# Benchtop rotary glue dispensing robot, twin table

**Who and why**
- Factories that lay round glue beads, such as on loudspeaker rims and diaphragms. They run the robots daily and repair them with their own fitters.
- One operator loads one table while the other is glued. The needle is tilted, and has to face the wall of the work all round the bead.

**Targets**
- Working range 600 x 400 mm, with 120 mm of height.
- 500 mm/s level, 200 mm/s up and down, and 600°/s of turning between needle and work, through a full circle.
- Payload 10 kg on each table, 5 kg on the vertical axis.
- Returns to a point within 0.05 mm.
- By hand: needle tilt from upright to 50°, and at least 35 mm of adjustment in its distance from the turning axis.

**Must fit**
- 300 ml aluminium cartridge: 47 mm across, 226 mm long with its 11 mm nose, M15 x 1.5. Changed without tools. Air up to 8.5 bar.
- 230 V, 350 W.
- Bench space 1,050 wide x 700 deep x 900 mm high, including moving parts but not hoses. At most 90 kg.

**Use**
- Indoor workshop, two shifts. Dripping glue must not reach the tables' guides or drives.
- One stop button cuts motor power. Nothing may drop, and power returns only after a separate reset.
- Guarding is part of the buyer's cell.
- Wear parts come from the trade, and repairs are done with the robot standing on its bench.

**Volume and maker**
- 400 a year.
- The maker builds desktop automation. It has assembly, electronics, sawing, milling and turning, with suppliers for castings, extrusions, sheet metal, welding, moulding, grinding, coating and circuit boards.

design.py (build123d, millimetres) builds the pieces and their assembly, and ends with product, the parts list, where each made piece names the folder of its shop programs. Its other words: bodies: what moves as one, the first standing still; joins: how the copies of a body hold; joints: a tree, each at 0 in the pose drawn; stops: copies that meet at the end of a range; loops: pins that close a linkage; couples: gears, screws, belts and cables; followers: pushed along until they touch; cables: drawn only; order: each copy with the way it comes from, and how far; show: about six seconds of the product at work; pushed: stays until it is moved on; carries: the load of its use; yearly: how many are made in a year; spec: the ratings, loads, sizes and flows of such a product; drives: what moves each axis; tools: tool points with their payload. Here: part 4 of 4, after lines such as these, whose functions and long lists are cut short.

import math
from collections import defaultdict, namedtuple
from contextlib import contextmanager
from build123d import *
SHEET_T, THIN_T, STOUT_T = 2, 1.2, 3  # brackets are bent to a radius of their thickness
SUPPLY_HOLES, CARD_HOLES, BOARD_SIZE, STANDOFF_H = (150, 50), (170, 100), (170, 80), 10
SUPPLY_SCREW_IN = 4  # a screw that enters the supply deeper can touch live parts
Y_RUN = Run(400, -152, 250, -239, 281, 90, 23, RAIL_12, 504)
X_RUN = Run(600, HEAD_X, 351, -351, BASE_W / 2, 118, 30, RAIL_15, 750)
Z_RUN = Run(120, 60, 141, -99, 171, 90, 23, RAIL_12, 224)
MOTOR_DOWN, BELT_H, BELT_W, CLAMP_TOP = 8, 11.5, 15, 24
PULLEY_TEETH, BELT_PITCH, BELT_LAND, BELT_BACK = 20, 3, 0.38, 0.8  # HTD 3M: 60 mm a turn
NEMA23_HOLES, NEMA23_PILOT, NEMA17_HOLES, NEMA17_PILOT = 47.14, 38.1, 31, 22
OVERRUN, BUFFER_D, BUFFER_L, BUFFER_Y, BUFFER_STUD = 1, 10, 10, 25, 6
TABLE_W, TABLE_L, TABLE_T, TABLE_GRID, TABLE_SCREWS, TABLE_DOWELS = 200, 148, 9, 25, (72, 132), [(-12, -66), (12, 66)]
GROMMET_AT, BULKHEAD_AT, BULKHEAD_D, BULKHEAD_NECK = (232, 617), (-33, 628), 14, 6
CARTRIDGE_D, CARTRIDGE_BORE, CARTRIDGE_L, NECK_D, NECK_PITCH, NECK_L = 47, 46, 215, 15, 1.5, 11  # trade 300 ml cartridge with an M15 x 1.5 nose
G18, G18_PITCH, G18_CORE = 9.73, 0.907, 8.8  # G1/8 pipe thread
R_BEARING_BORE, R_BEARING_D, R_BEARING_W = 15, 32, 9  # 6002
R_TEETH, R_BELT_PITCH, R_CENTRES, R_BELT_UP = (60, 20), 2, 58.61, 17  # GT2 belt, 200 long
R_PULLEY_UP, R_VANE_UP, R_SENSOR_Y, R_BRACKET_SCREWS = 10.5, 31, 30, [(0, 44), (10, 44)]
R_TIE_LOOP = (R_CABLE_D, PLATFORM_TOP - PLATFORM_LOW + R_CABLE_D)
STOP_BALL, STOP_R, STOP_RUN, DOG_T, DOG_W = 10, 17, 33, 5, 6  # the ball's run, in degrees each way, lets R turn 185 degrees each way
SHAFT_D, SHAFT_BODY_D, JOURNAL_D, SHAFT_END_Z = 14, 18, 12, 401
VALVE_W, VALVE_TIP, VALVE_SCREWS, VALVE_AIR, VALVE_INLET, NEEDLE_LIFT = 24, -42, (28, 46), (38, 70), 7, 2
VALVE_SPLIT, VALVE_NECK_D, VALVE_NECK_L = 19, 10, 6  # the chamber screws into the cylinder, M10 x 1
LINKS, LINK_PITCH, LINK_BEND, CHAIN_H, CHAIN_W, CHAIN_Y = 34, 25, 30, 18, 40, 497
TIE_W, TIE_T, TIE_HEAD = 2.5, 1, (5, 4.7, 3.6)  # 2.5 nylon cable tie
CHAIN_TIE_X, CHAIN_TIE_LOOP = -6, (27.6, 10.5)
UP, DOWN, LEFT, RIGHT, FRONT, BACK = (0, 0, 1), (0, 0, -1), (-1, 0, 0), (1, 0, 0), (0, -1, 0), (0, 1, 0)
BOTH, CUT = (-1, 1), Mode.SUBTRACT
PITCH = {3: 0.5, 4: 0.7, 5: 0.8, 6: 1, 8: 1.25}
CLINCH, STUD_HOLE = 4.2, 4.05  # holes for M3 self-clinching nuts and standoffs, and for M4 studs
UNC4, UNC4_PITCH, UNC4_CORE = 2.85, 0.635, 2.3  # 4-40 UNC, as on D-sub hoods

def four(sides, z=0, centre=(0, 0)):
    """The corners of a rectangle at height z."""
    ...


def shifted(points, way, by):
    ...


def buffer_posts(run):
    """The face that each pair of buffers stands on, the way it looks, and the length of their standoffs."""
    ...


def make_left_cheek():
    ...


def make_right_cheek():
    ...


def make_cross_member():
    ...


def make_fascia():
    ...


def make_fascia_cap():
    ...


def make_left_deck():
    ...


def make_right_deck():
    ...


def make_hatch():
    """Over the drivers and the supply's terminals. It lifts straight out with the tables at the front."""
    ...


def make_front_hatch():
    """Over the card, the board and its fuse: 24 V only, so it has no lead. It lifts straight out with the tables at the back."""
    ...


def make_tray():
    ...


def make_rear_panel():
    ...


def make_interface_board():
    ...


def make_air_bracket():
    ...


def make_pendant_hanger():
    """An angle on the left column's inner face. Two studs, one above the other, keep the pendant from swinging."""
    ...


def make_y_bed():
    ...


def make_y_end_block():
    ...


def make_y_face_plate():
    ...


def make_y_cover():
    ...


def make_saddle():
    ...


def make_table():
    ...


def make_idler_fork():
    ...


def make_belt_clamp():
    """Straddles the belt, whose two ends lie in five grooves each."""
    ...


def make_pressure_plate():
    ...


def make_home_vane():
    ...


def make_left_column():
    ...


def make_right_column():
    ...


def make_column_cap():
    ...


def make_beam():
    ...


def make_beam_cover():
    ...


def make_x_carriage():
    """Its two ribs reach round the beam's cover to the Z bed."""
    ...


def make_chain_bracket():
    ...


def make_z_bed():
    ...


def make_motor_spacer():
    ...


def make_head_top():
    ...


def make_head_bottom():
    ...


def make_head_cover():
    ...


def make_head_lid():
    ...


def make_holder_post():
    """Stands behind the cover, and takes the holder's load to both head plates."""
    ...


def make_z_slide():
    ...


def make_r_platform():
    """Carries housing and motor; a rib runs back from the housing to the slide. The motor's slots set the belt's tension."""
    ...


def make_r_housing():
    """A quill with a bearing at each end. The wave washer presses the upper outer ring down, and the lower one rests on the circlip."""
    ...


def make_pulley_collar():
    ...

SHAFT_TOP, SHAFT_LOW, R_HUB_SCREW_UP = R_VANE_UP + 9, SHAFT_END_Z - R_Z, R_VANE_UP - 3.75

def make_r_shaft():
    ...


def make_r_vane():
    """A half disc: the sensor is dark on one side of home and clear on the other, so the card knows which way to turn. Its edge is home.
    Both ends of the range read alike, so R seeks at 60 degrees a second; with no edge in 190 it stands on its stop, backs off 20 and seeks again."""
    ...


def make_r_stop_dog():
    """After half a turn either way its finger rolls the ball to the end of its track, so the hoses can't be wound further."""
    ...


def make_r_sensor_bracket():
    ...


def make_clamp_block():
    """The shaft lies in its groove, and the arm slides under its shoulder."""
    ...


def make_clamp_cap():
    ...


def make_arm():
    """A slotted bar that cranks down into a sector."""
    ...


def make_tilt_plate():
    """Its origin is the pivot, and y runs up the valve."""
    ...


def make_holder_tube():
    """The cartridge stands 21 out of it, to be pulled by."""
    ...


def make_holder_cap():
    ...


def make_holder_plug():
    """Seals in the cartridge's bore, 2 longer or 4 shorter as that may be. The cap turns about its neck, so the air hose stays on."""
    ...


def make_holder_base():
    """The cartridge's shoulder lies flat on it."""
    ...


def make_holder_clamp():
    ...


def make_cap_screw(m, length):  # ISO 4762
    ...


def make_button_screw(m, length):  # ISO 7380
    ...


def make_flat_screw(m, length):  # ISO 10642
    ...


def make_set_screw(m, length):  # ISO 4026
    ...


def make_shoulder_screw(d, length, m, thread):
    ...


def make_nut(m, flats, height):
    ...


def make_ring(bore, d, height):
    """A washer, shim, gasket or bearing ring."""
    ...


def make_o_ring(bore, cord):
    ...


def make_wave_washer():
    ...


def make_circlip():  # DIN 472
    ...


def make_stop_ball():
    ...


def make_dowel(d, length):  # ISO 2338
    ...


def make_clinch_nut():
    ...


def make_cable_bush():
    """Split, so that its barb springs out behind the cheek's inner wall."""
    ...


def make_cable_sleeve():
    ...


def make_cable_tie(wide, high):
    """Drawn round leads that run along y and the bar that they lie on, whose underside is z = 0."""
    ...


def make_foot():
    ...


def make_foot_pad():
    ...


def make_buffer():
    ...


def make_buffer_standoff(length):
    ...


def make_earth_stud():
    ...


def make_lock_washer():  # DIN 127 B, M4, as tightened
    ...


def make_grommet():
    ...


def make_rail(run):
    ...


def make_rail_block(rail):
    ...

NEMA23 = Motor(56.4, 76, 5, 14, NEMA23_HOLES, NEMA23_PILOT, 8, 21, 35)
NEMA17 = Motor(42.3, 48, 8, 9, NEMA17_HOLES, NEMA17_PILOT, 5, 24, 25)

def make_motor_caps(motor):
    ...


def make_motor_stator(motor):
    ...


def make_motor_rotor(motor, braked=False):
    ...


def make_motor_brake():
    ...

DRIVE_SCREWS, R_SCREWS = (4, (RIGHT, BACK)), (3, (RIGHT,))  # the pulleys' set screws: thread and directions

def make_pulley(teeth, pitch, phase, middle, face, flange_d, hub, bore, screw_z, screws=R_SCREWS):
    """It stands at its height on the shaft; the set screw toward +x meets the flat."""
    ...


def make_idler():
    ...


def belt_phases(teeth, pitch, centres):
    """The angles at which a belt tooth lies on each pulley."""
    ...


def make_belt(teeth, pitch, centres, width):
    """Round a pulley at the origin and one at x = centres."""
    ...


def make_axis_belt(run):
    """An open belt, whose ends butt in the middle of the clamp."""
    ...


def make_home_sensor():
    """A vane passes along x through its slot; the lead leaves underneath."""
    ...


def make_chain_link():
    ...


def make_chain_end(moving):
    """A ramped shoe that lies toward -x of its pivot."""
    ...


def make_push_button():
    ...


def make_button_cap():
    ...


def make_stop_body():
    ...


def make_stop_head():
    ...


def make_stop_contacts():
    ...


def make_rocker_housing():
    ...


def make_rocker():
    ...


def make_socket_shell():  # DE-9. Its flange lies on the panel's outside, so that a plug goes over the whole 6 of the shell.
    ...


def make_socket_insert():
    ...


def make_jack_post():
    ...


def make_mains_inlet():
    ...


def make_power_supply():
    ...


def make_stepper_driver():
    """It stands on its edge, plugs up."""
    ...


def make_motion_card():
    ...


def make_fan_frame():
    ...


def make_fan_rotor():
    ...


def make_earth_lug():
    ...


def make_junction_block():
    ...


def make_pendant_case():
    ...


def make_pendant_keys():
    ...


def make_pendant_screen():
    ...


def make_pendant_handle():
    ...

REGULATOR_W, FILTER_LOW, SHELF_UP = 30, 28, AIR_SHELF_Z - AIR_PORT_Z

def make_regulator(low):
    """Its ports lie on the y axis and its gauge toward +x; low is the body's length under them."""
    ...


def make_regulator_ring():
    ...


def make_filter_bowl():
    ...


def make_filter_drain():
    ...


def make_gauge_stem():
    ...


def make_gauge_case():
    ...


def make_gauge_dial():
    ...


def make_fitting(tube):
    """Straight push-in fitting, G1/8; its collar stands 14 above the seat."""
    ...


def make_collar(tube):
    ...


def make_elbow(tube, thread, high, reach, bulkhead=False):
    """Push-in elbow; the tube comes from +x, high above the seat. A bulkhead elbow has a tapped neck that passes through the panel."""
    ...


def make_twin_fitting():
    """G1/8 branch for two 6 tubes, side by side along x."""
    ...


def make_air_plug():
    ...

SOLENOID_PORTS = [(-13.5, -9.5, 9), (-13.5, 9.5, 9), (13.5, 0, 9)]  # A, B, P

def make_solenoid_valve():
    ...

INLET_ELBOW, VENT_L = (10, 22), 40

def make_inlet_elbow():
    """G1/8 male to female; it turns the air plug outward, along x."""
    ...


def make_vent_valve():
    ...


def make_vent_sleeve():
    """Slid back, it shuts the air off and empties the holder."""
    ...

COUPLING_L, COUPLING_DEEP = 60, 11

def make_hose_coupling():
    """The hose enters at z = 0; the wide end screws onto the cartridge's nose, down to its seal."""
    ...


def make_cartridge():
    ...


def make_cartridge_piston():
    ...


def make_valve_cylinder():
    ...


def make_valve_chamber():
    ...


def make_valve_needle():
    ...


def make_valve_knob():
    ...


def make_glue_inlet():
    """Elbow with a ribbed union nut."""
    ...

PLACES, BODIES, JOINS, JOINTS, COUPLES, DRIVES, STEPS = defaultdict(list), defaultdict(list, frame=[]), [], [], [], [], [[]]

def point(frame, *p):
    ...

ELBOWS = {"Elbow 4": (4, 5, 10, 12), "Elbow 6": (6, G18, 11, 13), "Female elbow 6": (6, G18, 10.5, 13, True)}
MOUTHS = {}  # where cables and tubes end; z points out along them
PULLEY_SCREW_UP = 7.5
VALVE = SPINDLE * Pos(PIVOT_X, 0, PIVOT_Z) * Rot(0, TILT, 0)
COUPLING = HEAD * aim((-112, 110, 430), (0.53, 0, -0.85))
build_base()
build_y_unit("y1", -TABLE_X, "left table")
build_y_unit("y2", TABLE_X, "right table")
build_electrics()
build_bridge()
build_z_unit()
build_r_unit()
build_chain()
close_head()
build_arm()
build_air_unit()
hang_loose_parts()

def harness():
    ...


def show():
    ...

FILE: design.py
# ---------------------------------------------------------------- Pieces

PROFILE, PLATE, ALU_SHEET, STEEL, STAINLESS = "aluminium 6063-T6", "aluminium 6061-T6", "aluminium 5052-H32", "steel DC01", "stainless steel 303"
SATIN, BLACK, WHITE, GREY, ZINC = "aluminium", "black anodised", "#e6e6e8 paint", "#a9abb0 paint", "zinc steel"

MADE = {
    (PROFILE, SATIN): ["Left cheek", "Right cheek", "Cross member", "Fascia", "Y bed", "Y cover", "Left column", "Right column", "Beam", "Beam cover", "Z bed"],
    (PLATE, SATIN): ["Fascia cap", "Y end block", "Saddle", "Table", "Idler fork", "Belt clamp", "X carriage", "Head top", "Head bottom", "Z slide", "R platform",
                     "R housing", "Clamp block", "Clamp cap", "Holder post"],
    ("stainless steel 304", "stainless steel"): ["Arm", "Tilt plate"],
    (PLATE, BLACK): ["Holder tube", "Holder cap", "Holder plug", "Holder base", "Holder clamp"],
    (ALU_SHEET, SATIN): ["Y face plate", "Column cap"],
    ("mild steel S235", WHITE): ["Left deck", "Right deck", "Hatch", "Front hatch", "Pendant hanger"],
    ("mild steel S235", "black paint"): ["Air bracket"],
    ("mild steel S235", ZINC): ["Motor spacer", "R stop dog"],
    (STEEL, WHITE): ["Rear panel"],
    (STEEL, GREY): ["Head cover", "Head lid", "Chain bracket"],
    (STEEL, ZINC): ["Tray", "Pressure plate", "Home vane", "R vane", "R sensor bracket"],
    (STAINLESS, "stainless steel"): ["Pulley collar"],
    ("stainless steel 420", "stainless steel"): ["R shaft"],  # bright bar as sold, tempered to a yield of 500, so that a stall against the work leaves it straight
    ("FR4", "green plastic"): ["Interface board"],
}
STANDARDS = {"Screw": "ISO4762", "Button screw": "ISO7380", "Flat screw": "ISO10642", "Set screw": "ISO4026", "Dowel": "ISO2338", "Nut": "ISO4032", "Thin nut": "ISO4035", "Washer": "ISO7089"}


def threads(male, d, pitch, points, way, depth):
    """Threads that run inward from points of a face that looks along way."""
    return [{"male": male, "d": d, "pitch": pitch, "from": list(p), "to": list(q)} for p, q in zip(points, shifted(points, way, -depth))]


def pieces():
    out = {name: {"folder": name.lower().replace(" ", "_"), "material": material, "finish": finish} for (material, finish), names in MADE.items() for name in names}
    origin = [(0, 0, 0)]
    for name in PLACES:
        kind, _, size = name.rpartition(" ")
        if kind in STANDARDS:
            out[name] = {"bought": f"{STANDARDS[kind]} {size}", **({"finish": "stainless steel"} if kind in ("Button screw", "Flat screw") else {})}

    def buy(what, *parts):
        """Each part is (piece, material, finish, grams) and its threads, if any."""
        for name, material, finish, grams, *cut in parts:
            out[name] = {"bought": what, "material": material, "finish": finish, "grams": grams, **({"threads": sum(cut, [])} if cut else {})}

    def pipe(points, way, depth, male=False):
        return threads(male, G18, G18_PITCH, points, way, depth)

    out["Lock nut"], out["Clinch nut"], out["Standoff"] = {"bought": "ISO4035 M12x1"}, {"bought": "CLINCH M3"}, {"bought": "STANDOFF M3x12"}  # the fine nut is DIN 439
    out["Idler bearing inner"], out["Idler bearing outer"] = {"bought": "BEARING 685"}, {"bought": "BEARING 685"}
    out["R bearing inner"], out["R bearing outer"] = {"bought": "BEARING 6002"}, {"bought": "BEARING 6002"}
    for name, run, per_mm, grams in (("X", X_RUN, 1.06, 59), ("Y", Y_RUN, 0.65, 34), ("Z", Z_RUN, 0.65, 34)):
        buy(f"profile rail and carriage miniature {run.rail.width}, standard, {run.rail_l} long", (name + " rail", "bearing steel", "ground steel", round(per_mm * run.rail_l)),
            (name + " block", "bearing steel", "ground steel", grams, threads(False, 3, 0.5, four(run.rail.holes, run.rail.top), UP, 4)))
    for name, what in (("Motor", ""), ("Z motor", ", with 24 V power-off brake 1.3 N m")):
        buy("NEMA stepper motor 23, 56 x 76, D shaft 8, 1.9 N m, 2.8 A" + what, (name + " stator", "laminated steel", "black paint", 560), (name + " caps", "die-cast aluminium", "aluminium", 110),
            (name + " rotor", "steel", "ground steel", 380), *[("Z motor brake", "steel", "black paint", 350)] * bool(what))
    buy("NEMA stepper motor 17, 42 x 48, D shaft 5, 0.55 N m, 2 A", ("R motor stator", "laminated steel", "black paint", 205), ("R motor rotor", "steel", "ground steel", 105),
        ("R motor caps", "die-cast aluminium", "aluminium", 60, threads(False, 3, 0.5, four((NEMA17_HOLES, NEMA17_HOLES)), UP, 4.5)))
    for name, what, grams, r, z in (("Drive pulley", "HTD 3M, 20 teeth, 15 mm belt, bore 8", 14, 8, PULLEY_SCREW_UP), ("R motor pulley", "GT2, 20 teeth, 10 mm belt, bore 5", 6, 6.5, PULLEY_SCREW_UP),
                                    ("R shaft pulley", "GT2, 60 teeth, 10 mm belt, bore 12", 40, 10, R_HUB_SCREW_UP)):
        m, ways = DRIVE_SCREWS if name == "Drive pulley" else R_SCREWS
        buy("timing pulley " + what, (name, "aluminium", "aluminium", grams, *(threads(False, m, PITCH[m], shifted([(0, 0, z)], way, r), way, 4) for way in ways)))
    buy("toothed idler pulley HTD 3M, 20 teeth, 15 mm belt, for two 685 bearings", ("Idler", "aluminium", "aluminium", 6))
    for name, run in (("X", X_RUN), ("Y", Y_RUN), ("Z", Z_RUN)):
        length = 2 * (run.motor - run.idler) + PULLEY_TEETH * BELT_PITCH
        buy(f"timing belt round-tooth 3 mm, 15 wide, steel cords, open, {length} long", (name + " belt", "rubber", "black rubber", round(0.04 * length)))
    buy("timing belt round-tooth 2 mm, 10 wide, endless, 200 long, 100 teeth", ("R belt", "rubber", "black rubber", 3))
    for name in "XYZR":
        out[name + " belt"]["flexible"] = True
    buy("shim washer 5 x 7 x 0.5", ("Shim", "steel", "steel", 0.07))
    buy("bearing spacer 5 x 7 x 6, steel", ("Idler spacer", "steel", "steel", 0.9))
    buffer_stud = threads(True, 4, 0.7, origin, UP, BUFFER_STUD)
    buy("rubber buffer 10 x 10, 70 Shore A, stud M4 x 6", ("Buffer", "rubber", "black rubber", 2, buffer_stud))
    for length in {length for run in (X_RUN, Y_RUN, Z_RUN) for _, _, length in buffer_posts(run)}:
        buy(f"male-female hexagon standoff M4 x {length} + 6, 7 across flats, steel",
            (f"Buffer standoff {length}", "steel", ZINC, round(length / 3, 1), buffer_stud, threads(False, 4, 0.7, [(0, 0, length)], UP, BUFFER_STUD + 1.5)))
    out["Earth stud"], out["Stop ball"], out["Holder gasket"] = {"bought": "STUD M4x16"}, {"bought": f"BALL {STOP_BALL}"}, {"bought": "ORING 41.5x2.5"}
    buy("spring lock washer M4, DIN 127 B, 4.1 x 7.6 x 0.9", ("Lock washer", "spring steel", ZINC, 0.2))
    buy("wave spring washer for a 32 mm bearing, 31.6 x 26.4 x 0.4, 50 N", ("Wave washer", "spring steel", "steel", 0.7))
    buy("bore circlip DIN 472 32 x 1.2, groove 33.7 x 1.3", ("R circlip", "spring steel", "blackened steel", 2.3))
    out["Wave washer"]["flexible"] = out["R circlip"]["flexible"] = True
    buy("slotted photo sensor 24 V NPN, slot 6, with lead", ("Home sensor", "PBT", "black plastic", 2))
    buy("cable drag chain 18 x 40, pitch 25, R48, with end brackets", ("Chain link", "PA6", "#25252d plastic", 7), ("Chain fixed end", "PA6", "#25252d plastic", 8), ("Chain moving end", "PA6", "#25252d plastic", 6))
    for name, length, grams in (("Chain cable tie", 160, 0.4), ("R cable tie", 100, 0.3)):
        buy(f"cable tie {TIE_W} x {length}, nylon, 80 N", (name, "PA66", "black plastic", grams))
        out[name]["flexible"] = True
    buy("machine foot 40 x 20, steel cup with rubber pad, stud M8 x 23, 75 kg", ("Foot", "steel", "chrome", 60, threads(True, 8, 1.25, origin, DOWN, 23)), ("Foot pad", "rubber", "black rubber", 9))
    buy("short-thread shoulder screw, shoulder 5 x 6, thread M4 x 5", ("Pivot screw", "steel", "steel", 3, threads(True, 4, 0.7, origin, UP, 5)))
    buy("short-thread shoulder screw, shoulder 4 x 5, thread M3 x 6", ("Hanger stud", "steel", "steel", 1.7, threads(True, 3, 0.5, origin, UP, 6)))
    buy("split nylon snap bush (grommet) for a 24 mm hole, 30 long", ("Cable bush", "PA6", "black plastic", 3.5))
    buy("rubber cable sleeve (grommet) for a 7 mm hole in a 10 mm wall", ("Cable sleeve", "rubber", "black rubber", 0.6))
    buy("stainless push button with plug, M19 x 1, momentary, 2 NO, 24 V 5 A", ("Push button", "stainless steel 304", "stainless steel", 21.6, threads(True, 19, 1, origin, UP, 30)),
        ("Push button cap", "stainless steel 304", "stainless steel", 3.6), ("Push button nut", "brass", "nickel", 3.4, threads(False, 19, 1, origin, DOWN, 3)))
    buy("emergency stop button 22 mm, 30 mm head, yellow collar, twist release, 2 NC", ("Stop body", "PA6", "#f5d000 plastic", 14, threads(True, 22, 1.5, origin, UP, 22)),
        ("Stop head", "PA6", "#e0101c plastic", 9), ("Stop nut", "PA6", "grey plastic", 2, threads(False, 22, 1.5, origin, DOWN, 6)), ("Stop contacts", "PA6", "grey plastic", 28))
    buy("illuminated mains rocker switch, bezel 31 x 25, for a 3 mm panel, 2-pole, 16 A, 230 V", ("Rocker housing", "PA6", "black plastic", 11.2), ("Rocker", "PC", "#b01212 plastic", 3.8))
    buy("D-sub socket DE-9, female, panel", ("Socket shell", "steel", "nickel", 4), ("Socket insert", "PBT", "#2f8fd0 plastic", 2))
    buy("D-sub jack post 4-40 UNC x 6", ("Jack post", "brass", "nickel", 1, threads(True, UNC4, UNC4_PITCH, origin, UP, 6)))
    buy("IEC appliance inlet C14, 10 A, with 4 A slow fuse and mains filter, screwed, 6.3 mm tabs", ("Mains inlet", "PA6", "black plastic", 30))
    buy("enclosed power supply 24 V 350 W, 14.6 A, 215 x 115 x 30", ("Power supply", "aluminium", "aluminium", 760, threads(False, 4, 0.7, four(SUPPLY_HOLES), DOWN, SUPPLY_SCREW_IN)))
    buy("microstep driver 20 to 50 V, 4.2 A peak, 118 x 75 x 34", ("Stepper driver", "aluminium", "black paint", 280))
    buy("five-axis motion control card for dispensing, 24 V 5 W, step and direction, RS232", ("Motion card", "FR4", "green plastic", 130))
    buy("axial fan 80 x 80 x 25, 24 V 2.4 W, 64 m3/h", ("Fan frame", "PBT", "black plastic", 50), ("Fan rotor", "PBT", "black plastic", 35))
    buy("crimp ring terminal M4, 1.5-2.5 mm2", ("Earth lug", "copper", "tin", 1))
    buy("plug-in terminal strip, 8 poles, 0.5 mm2", ("Junction block", "PA6", "green plastic", 15))
    buy("rubber grommet for a 14 mm hole, 14 x 10, 1.2 mm panel", ("Grommet", "rubber", "black rubber", 0.7))
    buy("teach pendant for the motion card, 3 inch screen, 31 keys", ("Pendant case", "ABS", "#474656 plastic", 380), ("Pendant screen", "glass", "#30343f plastic", 15),
        ("Pendant keys", "ABS", "#bcd6f2 plastic", 20), ("Pendant handle", "ABS", "#f0641e plastic", 6))
    ports = [pipe([(0, -20, 0)], FRONT, 8), pipe([(0, 20, 0)], BACK, 8), pipe([(REGULATOR_W / 2, 0, 0)], RIGHT, 8), threads(True, 28, 1.5, [(0, 0, SHELF_UP + 10)], UP, 12)]
    buy("air filter regulator G1/8, 0.5 to 8.5 bar, with bowl and drain", ("Filter regulator", "aluminium", "black paint", 150, *ports, threads(False, 25, 1, [(0, 0, -FILTER_LOW)], DOWN, 7)),
        ("Filter bowl", "PC", "clear", 12, threads(True, 25, 1, origin, DOWN, 6), threads(False, 6, 0.5, [(0, 0, -47)], DOWN, 3)), ("Filter drain", "brass", "nickel", 7, threads(True, 6, 0.5, [(0, 0, -47)], DOWN, 3)))
    buy("air pressure regulator G1/8, 0.5 to 8.5 bar", ("Regulator", "aluminium", "black paint", 130, *ports))
    buy("regulator panel ring M28 x 1.5", ("Regulator ring", "acetal (POM)", "#d8141e plastic", 3, threads(False, 28, 1.5, origin, DOWN, 8)))
    buy("regulator pressure gauge 38, rear stem G1/8, 0 to 10 bar", ("Gauge stem", "brass", "brass", 16, pipe(origin, UP, 7, True)), ("Gauge case", "steel", "black paint", 47),
        ("Gauge dial", "aluminium", "white paint", 2))
    stud = pipe(origin, UP, 6, True)
    for name, what, finish, collar, grams, cut in (
            ("Fitting 4", "fitting G1/8, 4 mm tube, straight", "nickel", "blue", 11, stud), ("Fitting 6", "fitting G1/8, 6 mm tube, straight", "nickel", "#2f8fd0", 11, stud),
            ("Cap fitting 6", "fitting G1/8, 6 mm tube, straight, black collar", "nickel", "black", 11, stud), ("Elbow 4", "elbow M5, 4 mm tube", "black plastic", "black", 4, threads(True, 5, 0.8, origin, UP, 4)),
            ("Elbow 6", "elbow G1/8, 6 mm tube", "black plastic", "#14a5cd", 8, stud),
            ("Female elbow 6", "bulkhead elbow M14 x 1, female G1/8, 6 mm tube", "black plastic", "blue", 16,
             pipe([(0, 0, -BULKHEAD_NECK)], DOWN, 7) + threads(True, BULKHEAD_D, 1, origin, UP, BULKHEAD_NECK))):
        buy(f"push-in {what}, 10 bar", (name, "brass", finish, grams, cut), (name + " collar", "acetal (POM)", collar + " plastic", 0.25))
    buy("push-in branch G1/8, two 6 mm tubes, 10 bar", ("Twin fitting", "brass", "black plastic", 14, stud))
    buy("quick coupling plug G1/8 for the air supply", ("Air plug", "steel", "nickel", 20, stud))
    buy("hex lock nut M14x1, 17 across flats, 3 high", ("Bulkhead nut", "steel", "blackened steel", 2.3, threads(False, BULKHEAD_D, 1, origin, DOWN, 3)))
    buy("pipe elbow G1/8, male to female, 16 bar", ("Inlet elbow", "brass", "nickel", 28, stud, pipe([(INLET_ELBOW[1], 0, INLET_ELBOW[0])], RIGHT, 7)))
    buy("hand slide valve 3/2, G1/8 male to female, venting, 10 bar", ("Vent valve", "brass", "nickel", 42, stud, pipe([(0, 0, VENT_L)], UP, 7)), ("Vent sleeve", "aluminium", BLACK, 8))
    buy("cartridge adapter M15 x 1.5 to 8 mm hose, with FKM seal", ("Hose coupling", "aluminium", "nickel", 24, threads(False, NECK_D, NECK_PITCH, [(0, 0, COUPLING_L)], UP, COUPLING_DEEP - 1.5)),
        ("Hose coupling collar", "acetal (POM)", "black plastic", 0.3), ("Neck seal", "rubber FKM", "black rubber", 0.3))
    buy("glue elbow G1/8 with union nut, 8 x 6 hose", ("Glue inlet", "PP", "#4468f0 plastic", 5, stud))
    buy("pneumatic solenoid valve 5/2, G1/8, 24 V DC 3 W", ("Solenoid valve", "aluminium", "aluminium", 120, *(pipe([p], (p[0] / 13.5, 0, 0), 7) for p in SOLENOID_PORTS)))
    buy("glue cartridge 300 ml, aluminium, 47 x 215, nose M15 x 1.5, with piston", ("Cartridge", "aluminium", "aluminium", 48, threads(True, NECK_D, NECK_PITCH, origin, UP, NECK_L)),
        ("Cartridge piston", "HDPE", "white plastic", 5))
    buy("sealing ring DIN 7603 A 10 x 16 x 1, aluminium", ("Sealing ring", "aluminium", "aluminium", 0.3))
    buy("needle dispensing valve with double-acting air cylinder, 4 to 7 bar", ("Valve needle", "stainless steel 303", "stainless steel", 10),
        ("Valve knob", "stainless steel 303", "stainless steel", 14, threads(True, 4, 0.5, [(0, 0, 80)], UP, 10)),
        ("Valve cylinder", "aluminium", "#a50f14 paint", 75, threads(False, 4, 0.5, [(0, 0, 80)], UP, 5), threads(False, VALVE_NECK_D, 1, [(0, 0, VALVE_SPLIT)], DOWN, VALVE_NECK_L + 1),
         threads(False, 5, 0.8, [(4, -VALVE_W / 2, z) for z in VALVE_AIR], FRONT, 5), threads(False, 4, 0.7, [(-5, VALVE_W / 2, z) for z in VALVE_SCREWS], BACK, 5.5)),
        ("Valve chamber", "stainless steel 303", "stainless steel", 90, pipe([(0, -VALVE_W / 2, VALVE_INLET)], FRONT, 6.5),
         threads(True, VALVE_NECK_D, 1, [(0, 0, VALVE_SPLIT + VALVE_NECK_L)], UP, VALVE_NECK_L)))
    return out


def copies(name, piece):
    return [at * piece for at in PLACES[name]]


R_PHASES = belt_phases(R_TEETH, R_BELT_PITCH, R_CENTRES)

if __name__ == "__main__":
    assembly = Compound(children=[
        *copies("Left cheek", make_left_cheek()),  # Left cheek
        *copies("Right cheek", make_right_cheek()),  # Right cheek
        *copies("Cross member", make_cross_member()),  # Cross member
        *copies("Fascia", make_fascia()),  # Fascia
        *copies("Y bed", make_y_bed()),  # Y bed
        *copies("Y cover", make_y_cover()),  # Y cover
        *copies("Left column", make_left_column()),  # Left column
        *copies("Right column", make_right_column()),  # Right column
        *copies("Beam", make_beam()),  # Beam
        *copies("Beam cover", make_beam_cover()),  # Beam cover
        *copies("Z bed", make_z_bed()),  # Z bed
        *copies("Fascia cap", make_fascia_cap()),  # Fascia cap
        *copies("Y end block", make_y_end_block()),  # Y end block
        *copies("Saddle", make_saddle()),  # Saddle
        *copies("Table", make_table()),  # Table
        *copies("Idler fork", make_idler_fork()),  # Idler fork
        *copies("Belt clamp", make_belt_clamp()),  # Belt clamp
        *copies("X carriage", make_x_carriage()),  # X carriage
        *copies("Head top", make_head_top()),  # Head top
        *copies("Head bottom", make_head_bottom()),  # Head bottom
        *copies("Z slide", make_z_slide()),  # Z slide
        *copies("R platform", make_r_platform()),  # R platform
        *copies("R housing", make_r_housing()),  # R housing
        *copies("Clamp block", make_clamp_block()),  # Clamp block
        *copies("Clamp cap", make_clamp_cap()),  # Clamp cap
        *copies("Arm", make_arm()),  # Arm
        *copies("Tilt plate", make_tilt_plate()),  # Tilt plate
        *copies("Holder tube", make_holder_tube()),  # Holder tube
        *copies("Holder cap", make_holder_cap()),  # Holder cap
        *copies("Holder plug", make_holder_plug()),  # Holder plug
        *copies("Holder base", make_holder_base()),  # Holder base
        *copies("Holder clamp", make_holder_clamp()),  # Holder clamp
        *copies("Y face plate", make_y_face_plate()),  # Y face plate
        *copies("Column cap", make_column_cap()),  # Column cap
        *copies("Left deck", make_left_deck()),  # Left deck
        *copies("Right deck", make_right_deck()),  # Right deck
        *copies("Hatch", make_hatch()),  # Hatch
        *copies("Front hatch", make_front_hatch()),  # Front hatch
        *copies("Holder post", make_holder_post()),  # Holder post
        *copies("Motor spacer", make_motor_spacer()),  # Motor spacer
        *copies("Rear panel", make_rear_panel()),  # Rear panel
        *copies("Pendant hanger", make_pendant_hanger()),  # Pendant hanger
        *copies("Head cover", make_head_cover()),  # Head cover
        *copies("Head lid", make_head_lid()),  # Head lid
        *copies("Chain bracket", make_chain_bracket()),  # Chain bracket
        *copies("Air bracket", make_air_bracket()),  # Air bracket
        *copies("Tray", make_tray()),  # Tray
        *copies("Pressure plate", make_pressure_plate()),  # Pressure plate
        *copies("Home vane", make_home_vane()),  # Home vane
        *copies("R vane", make_r_vane()),  # R vane
        *copies("R stop dog", make_r_stop_dog()),  # R stop dog
        *copies("R sensor bracket", make_r_sensor_bracket()),  # R sensor bracket
        *copies("R shaft", make_r_shaft()),  # R shaft
        *copies("Pulley collar", make_pulley_collar()),  # Pulley collar
        *copies("Interface board", make_interface_board()),  # Interface board
        *copies("X rail", make_rail(X_RUN)),  # X rail
        *copies("X block", make_rail_block(X_RUN.rail)),  # X block
        *copies("X belt", make_axis_belt(X_RUN)),  # X belt
        *copies("Y rail", make_rail(Y_RUN)),  # Y rail
        *copies("Y block", make_rail_block(Y_RUN.rail)),  # Y block
        *copies("Y belt", make_axis_belt(Y_RUN)),  # Y belt
        *copies("Z rail", make_rail(Z_RUN)),  # Z rail
        *copies("Z block", make_rail_block(Z_RUN.rail)),  # Z block
        *copies("Z belt", make_axis_belt(Z_RUN)),  # Z belt
        *copies("Motor stator", make_motor_stator(NEMA23)),  # Motor stator
        *copies("Motor caps", make_motor_caps(NEMA23)),  # Motor caps
        *copies("Motor rotor", make_motor_rotor(NEMA23)),  # Motor rotor
        *copies("Z motor stator", make_motor_stator(NEMA23)),  # Z motor stator
        *copies("Z motor caps", make_motor_caps(NEMA23)),  # Z motor caps
        *copies("Z motor rotor", make_motor_rotor(NEMA23, braked=True)),  # Z motor rotor
        *copies("R motor stator", make_motor_stator(NEMA17)),  # R motor stator
        *copies("R motor caps", make_motor_caps(NEMA17)),  # R motor caps
        *copies("R motor rotor", make_motor_rotor(NEMA17)),  # R motor rotor
        *copies("Z motor brake", make_motor_brake()),  # Z motor brake
        *copies("Drive pulley", make_pulley(PULLEY_TEETH, BELT_PITCH, 180 / PULLEY_TEETH, MOTOR_DOWN + BELT_H, 16.6, 23, (16, 3, 10.2), 8, PULLEY_SCREW_UP, DRIVE_SCREWS)),  # Drive pulley
        *copies("R motor pulley", make_pulley(R_TEETH[1], R_BELT_PITCH, R_PHASES[1], R_BELT_UP, 11, 16, (13, 3, 10.5), 5, PULLEY_SCREW_UP)),  # R motor pulley
        *copies("R shaft pulley", make_pulley(R_TEETH[0], R_BELT_PITCH, R_PHASES[0], R_BELT_UP, 11, 42, (20, R_PULLEY_UP, R_VANE_UP), JOURNAL_D, R_HUB_SCREW_UP)),  # R shaft pulley
        *copies("R belt", make_belt(R_TEETH, R_BELT_PITCH, R_CENTRES, 10)),  # R belt
        *copies("Idler bearing inner", make_ring(5, 6.9, 5)),  # Idler bearing inner
        *copies("Idler bearing outer", make_ring(7.3, 11, 5)),  # Idler bearing outer
        *copies("R bearing inner", make_ring(R_BEARING_BORE, 20.4, R_BEARING_W)),  # R bearing inner
        *copies("R bearing outer", make_ring(21, R_BEARING_D, R_BEARING_W)),  # R bearing outer
        *copies("Wave washer", make_wave_washer()),  # Wave washer
        *copies("R circlip", make_circlip()),  # R circlip
        *copies("Stop ball", make_stop_ball()),  # Stop ball
        *copies("Idler spacer", make_ring(5.05, 7, 6)),  # Idler spacer
        *copies("Shim", make_ring(5.05, 7, 0.5)),  # Shim
        *copies("Lock nut", make_nut(12, 18, 6)),  # Lock nut
        *copies("Chain fixed end", make_chain_end(moving=False)),  # Chain fixed end
        *copies("Chain moving end", make_chain_end(moving=True)),  # Chain moving end
        *copies("Chain cable tie", make_cable_tie(*CHAIN_TIE_LOOP)),  # Chain cable tie
        *copies("R cable tie", make_cable_tie(*R_TIE_LOOP)),  # R cable tie
        *copies("Push button cap", make_button_cap()),  # Push button cap
        *copies("Push button nut", make_nut(19, 22, 3)),  # Push button nut
        *copies("Stop nut", make_ring(22, 27, 6)),  # Stop nut
        *copies("Filter regulator", make_regulator(FILTER_LOW)),  # Filter regulator
        *copies("Regulator", make_regulator(16)),  # Regulator
        *copies("Holder gasket", make_o_ring(41.5, 2.5)),  # Holder gasket
        *copies("Sealing ring", make_ring(10, 16, 1)),  # Sealing ring
        *copies("Neck seal", make_ring(9, NECK_D, 1.5)),  # Neck seal
        *copies("Pivot screw", make_shoulder_screw(5, 6, 4, 5)),  # Pivot screw
        *copies("Hanger stud", make_shoulder_screw(4, 5, 3, 6)),  # Hanger stud
        *copies("Idler", make_idler()),  # Idler
        *copies("Buffer", make_buffer()),  # Buffer
        *copies("Buffer standoff 10", make_buffer_standoff(10)),  # Buffer standoff 10
        *copies("Buffer standoff 12", make_buffer_standoff(12)),  # Buffer standoff 12
        *copies("Buffer standoff 25", make_buffer_standoff(25)),  # Buffer standoff 25
        *copies("Buffer standoff 55", make_buffer_standoff(55)),  # Buffer standoff 55
        *copies("Home sensor", make_home_sensor()),  # Home sensor
        *copies("Chain link", make_chain_link()),  # Chain link
        *copies("Foot", make_foot()),  # Foot
        *copies("Foot pad", make_foot_pad()),  # Foot pad
        *copies("Standoff", make_ring(3, CLINCH, SHEET_T + STANDOFF_H)),  # Standoff
        *copies("Clinch nut", make_clinch_nut()),  # Clinch nut
        *copies("Cable bush", make_cable_bush()),  # Cable bush
        *copies("Cable sleeve", make_cable_sleeve()),  # Cable sleeve
        *copies("Grommet", make_grommet()),  # Grommet
        *copies("Push button", make_push_button()),  # Push button
        *copies("Stop body", make_stop_body()),  # Stop body
        *copies("Stop head", make_stop_head()),  # Stop head
        *copies("Stop contacts", make_stop_contacts()),  # Stop contacts

        *copies("Rocker housing", make_rocker_housing()),  # Rocker housing
        *copies("Rocker", make_rocker()),  # Rocker
        *copies("Socket shell", make_socket_shell()),  # Socket shell
        *copies("Socket insert", make_socket_insert()),  # Socket insert
        *copies("Jack post", make_jack_post()),  # Jack post
        *copies("Mains inlet", make_mains_inlet()),  # Mains inlet
        *copies("Power supply", make_power_supply()),  # Power supply
        *copies("Stepper driver", make_stepper_driver()),  # Stepper driver
        *copies("Motion card", make_motion_card()),  # Motion card
        *copies("Fan frame", make_fan_frame()),  # Fan frame
        *copies("Fan rotor", make_fan_rotor()),  # Fan rotor
        *copies("Earth stud", make_earth_stud()),  # Earth stud
        *copies("Earth lug", make_earth_lug()),  # Earth lug
        *copies("Lock washer", make_lock_washer()),  # Lock washer
        *copies("Junction block", make_junction_block()),  # Junction block
        *copies("Pendant case", make_pendant_case()),  # Pendant case
        *copies("Pendant screen", make_pendant_screen()),  # Pendant screen
        *copies("Pendant keys", make_pendant_keys()),  # Pendant keys
        *copies("Pendant handle", make_pendant_handle()),  # Pendant handle
        *copies("Regulator ring", make_regulator_ring()),  # Regulator ring
        *copies("Filter bowl", make_filter_bowl()),  # Filter bowl
        *copies("Filter drain", make_filter_drain()),  # Filter drain
        *copies("Gauge stem", make_gauge_stem()),  # Gauge stem
        *copies("Gauge case", make_gauge_case()),  # Gauge case
        *copies("Gauge dial", make_gauge_dial()),  # Gauge dial
        *copies("Twin fitting", make_twin_fitting()),  # Twin fitting
        *copies("Air plug", make_air_plug()),  # Air plug
        *copies("Solenoid valve", make_solenoid_valve()),  # Solenoid valve
        *copies("Inlet elbow", make_inlet_elbow()),  # Inlet elbow
        *copies("Vent valve", make_vent_valve()),  # Vent valve
        *copies("Vent sleeve", make_vent_sleeve()),  # Vent sleeve
        *copies("Bulkhead nut", make_nut(BULKHEAD_D, 17, 3)),  # Bulkhead nut
        *copies("Hose coupling", make_hose_coupling()),  # Hose coupling
        *copies("Hose coupling collar", make_collar(8)),  # Hose coupling collar
        *copies("Cartridge", make_cartridge()),  # Cartridge
        *copies("Cartridge piston", make_cartridge_piston()),  # Cartridge piston
        *copies("Valve cylinder", make_valve_cylinder()),  # Valve cylinder
        *copies("Valve chamber", make_valve_chamber()),  # Valve chamber
        *copies("Valve needle", make_valve_needle()),  # Valve needle
        *copies("Valve knob", make_valve_knob()),  # Valve knob
        *copies("Glue inlet", make_glue_inlet()),  # Glue inlet
        *copies("Fitting 4", make_fitting(4)),  # Fitting 4
        *copies("Fitting 4 collar", make_collar(4)),  # Fitting 4 collar
        *copies("Fitting 6", make_fitting(6)),  # Fitting 6
        *copies("Fitting 6 collar", make_collar(6)),  # Fitting 6 collar
        *copies("Cap fitting 6", make_fitting(6)),  # Cap fitting 6
        *copies("Cap fitting 6 collar", make_collar(6)),  # Cap fitting 6 collar
        *copies("Elbow 4", make_elbow(*ELBOWS["Elbow 4"])),  # Elbow 4
        *copies("Elbow 4 collar", make_collar(4)),  # Elbow 4 collar
        *copies("Elbow 6", make_elbow(*ELBOWS["Elbow 6"])),  # Elbow 6
        *copies("Elbow 6 collar", make_collar(6)),  # Elbow 6 collar
        *copies("Female elbow 6", make_elbow(*ELBOWS["Female elbow 6"])),  # Female elbow 6
        *copies("Female elbow 6 collar", make_collar(6)),  # Female elbow 6 collar
        *copies("Screw M3x6", make_cap_screw(3, 6)),  # Screw M3x6
        *copies("Screw M3x8", make_cap_screw(3, 8)),  # Screw M3x8
        *copies("Screw M3x10", make_cap_screw(3, 10)),  # Screw M3x10
        *copies("Screw M3x12", make_cap_screw(3, 12)),  # Screw M3x12
        *copies("Screw M3x25", make_cap_screw(3, 25)),  # Screw M3x25
        *copies("Screw M4x5", make_cap_screw(4, 5)),  # Screw M4x5
        *copies("Screw M4x10", make_cap_screw(4, 10)),  # Screw M4x10
        *copies("Screw M4x12", make_cap_screw(4, 12)),  # Screw M4x12
        *copies("Screw M4x16", make_cap_screw(4, 16)),  # Screw M4x16
        *copies("Screw M4x20", make_cap_screw(4, 20)),  # Screw M4x20
        *copies("Screw M4x25", make_cap_screw(4, 25)),  # Screw M4x25
        *copies("Screw M5x18", make_cap_screw(5, 18)),  # Screw M5x18
        *copies("Screw M5x45", make_cap_screw(5, 45)),  # Screw M5x45
        *copies("Screw M6x30", make_cap_screw(6, 30)),  # Screw M6x30
        *copies("Screw M8x25", make_cap_screw(8, 25)),  # Screw M8x25
        *copies("Screw M8x30", make_cap_screw(8, 30)),  # Screw M8x30
        *copies("Button screw M3x6", make_button_screw(3, 6)),  # Button screw M3x6
        *copies("Button screw M3x8", make_button_screw(3, 8)),  # Button screw M3x8
        *copies("Button screw M4x10", make_button_screw(4, 10)),  # Button screw M4x10
        *copies("Button screw M4x16", make_button_screw(4, 16)),  # Button screw M4x16
        *copies("Button screw M4x35", make_button_screw(4, 35)),  # Button screw M4x35
        *copies("Button screw M5x12", make_button_screw(5, 12)),  # Button screw M5x12
        *copies("Button screw M5x20", make_button_screw(5, 20)),  # Button screw M5x20
        *copies("Flat screw M3x8", make_flat_screw(3, 8)),  # Flat screw M3x8
        *copies("Flat screw M3x12", make_flat_screw(3, 12)),  # Flat screw M3x12
        *copies("Flat screw M3x16", make_flat_screw(3, 16)),  # Flat screw M3x16
        *copies("Flat screw M4x10", make_flat_screw(4, 10)),  # Flat screw M4x10
        *copies("Flat screw M4x12", make_flat_screw(4, 12)),  # Flat screw M4x12
        *copies("Flat screw M5x16", make_flat_screw(5, 16)),  # Flat screw M5x16
        *copies("Set screw M3x4", make_set_screw(3, 4)),  # Set screw M3x4
        *copies("Set screw M4x4", make_set_screw(4, 4)),  # Set screw M4x4
        *copies("Set screw M4x6", make_set_screw(4, 6)),  # Set screw M4x6
        *copies("Dowel 4x12", make_dowel(4, 12)),  # Dowel 4x12
        *copies("Dowel 5x22", make_dowel(5, 22)),  # Dowel 5x22
        *copies("Dowel 6x16", make_dowel(6, 16)),  # Dowel 6x16
        *copies("Nut M3", make_nut(3, 5.5, 2.4)),  # Nut M3
        *copies("Nut M4", make_nut(4, 7, 3.2)),  # Nut M4
        *copies("Thin nut M4", make_nut(4, 7, 2.2)),  # Thin nut M4
        *copies("Washer M4", make_ring(4.3, 9, 0.8)),  # Washer M4
    ])

product = {
    "name": "Benchtop rotary glue dispensing robot, twin table",
    "yearly": 400,
    "pieces": pieces(),
    "bodies": dict(BODIES),
    "joins": JOINS,
    "joints": JOINTS,
    "loops": [{"between": [f"link {LINKS}", "head"], "at": point(PLACES["Chain moving end"][0], 0, 0, 0), "axis": list(FRONT)}],
    "couples": COUPLES,
    "followers": [{"joint": "r stop", "between": ["Stop ball-1", "R stop dog-1"], "pushed": True}],
    "stops": [{"joint": "r stop", "at": s * STOP_RUN, "between": ["Stop ball-1", "R platform-1"]} for s in BOTH],
    "drives": DRIVES,
    "tools": [{"on": "Valve chamber-1", "at": point(VALVE, 0, 0, VALVE_TIP), "payload_kg": 5},  # Z's rating, put at the nozzle
              *({"on": f"Table-{k}", "at": point(at, 0, 0, TABLE_T), "payload_kg": 10} for k, at in enumerate(PLACES["Table"], 1))],
    # Rails: 230 V, 2 A from the fused inlet through the two-pole rocker to the supply; earth goes to the tray, and from it by a lead each to the
    #   supply's case, the rear panel, the fascia, the right deck and the hatch. All else carries 24 V only.
    #   24 V, 14.6 A from the supply to the interface board's 10 A fuse; it feeds the card (0.2 A), fan (0.1 A) and sensors (0.1 A).
    #   24 V motor rail, 8 A, precharged through a resistor, behind two force-guided relays in series, whose coils run through one closed contact of the stop button.
    #   24 V head rail, 0.4 A, behind the button's other contact and both relays. It holds the relays in and tells the card that the drives are live.
    #   After a stop only the reset button brings both rails back, and only if neither relay has stuck.
    # Motors: Z, R, Y1, Y2 and X (2.8 A a phase, R 2 A) on drivers 1 to 5 (4.2 A), by four cores of 0.5 mm2 in PUR chain cable, 5 across. Y stays in the base,
    #   X climbs the right column, Z and R climb the left one and follow the chain. The steppers have no encoders.
    # Z brake (0.2 A) and solenoid (0.13 A): the board's two switches on the head rail, by the head's eight-core cable and junction block.
    #   A stop, or the supply under 20 V, closes the brake in 20 ms; capacitors keep the Z driver holding for 40 ms.
    # Home sensors: X, Y1 and Y2 straight to the card; Z and R by the junction block and the board. Buttons and pendant socket: to the card; reset also to the board.
    "cables": harness(),
    "order": STEPS[0],
    "show": show(),
    "carries": [{"on": ["Table-1"], "newtons": 100}, {"on": ["Table-2"], "newtons": 100}],
    "spec": {
        "grams": 75000,
        "volts": 230,
        "watts": 350,
        "loads": [{"in": "Holder tube-1", "bar": 8.5}],  # the regulator's highest setting
        "flows": [
            {"of": "glue", "bar": 4, "in": point(MOUTHS["glue in"], 0, 0, -2), "out": point(VALVE, 0, 0, VALVE_TIP + 1), "open": {"needle": NEEDLE_LIFT}, "shut": {"needle": 0}, "bore": 1},
            {"of": "glue", "bar": 4, "in": point(COUPLING, 0, 0, COUPLING_L - 2), "out": point(COUPLING, 0, 0, 2), "bore": 4},
            {"of": "air", "bar": 6, "in": point(MOUTHS["regulator in"], 0, 0, -2), "out": point(MOUTHS["regulator out"], 0, 0, -2), "bore": 3},
        ],
    },
}
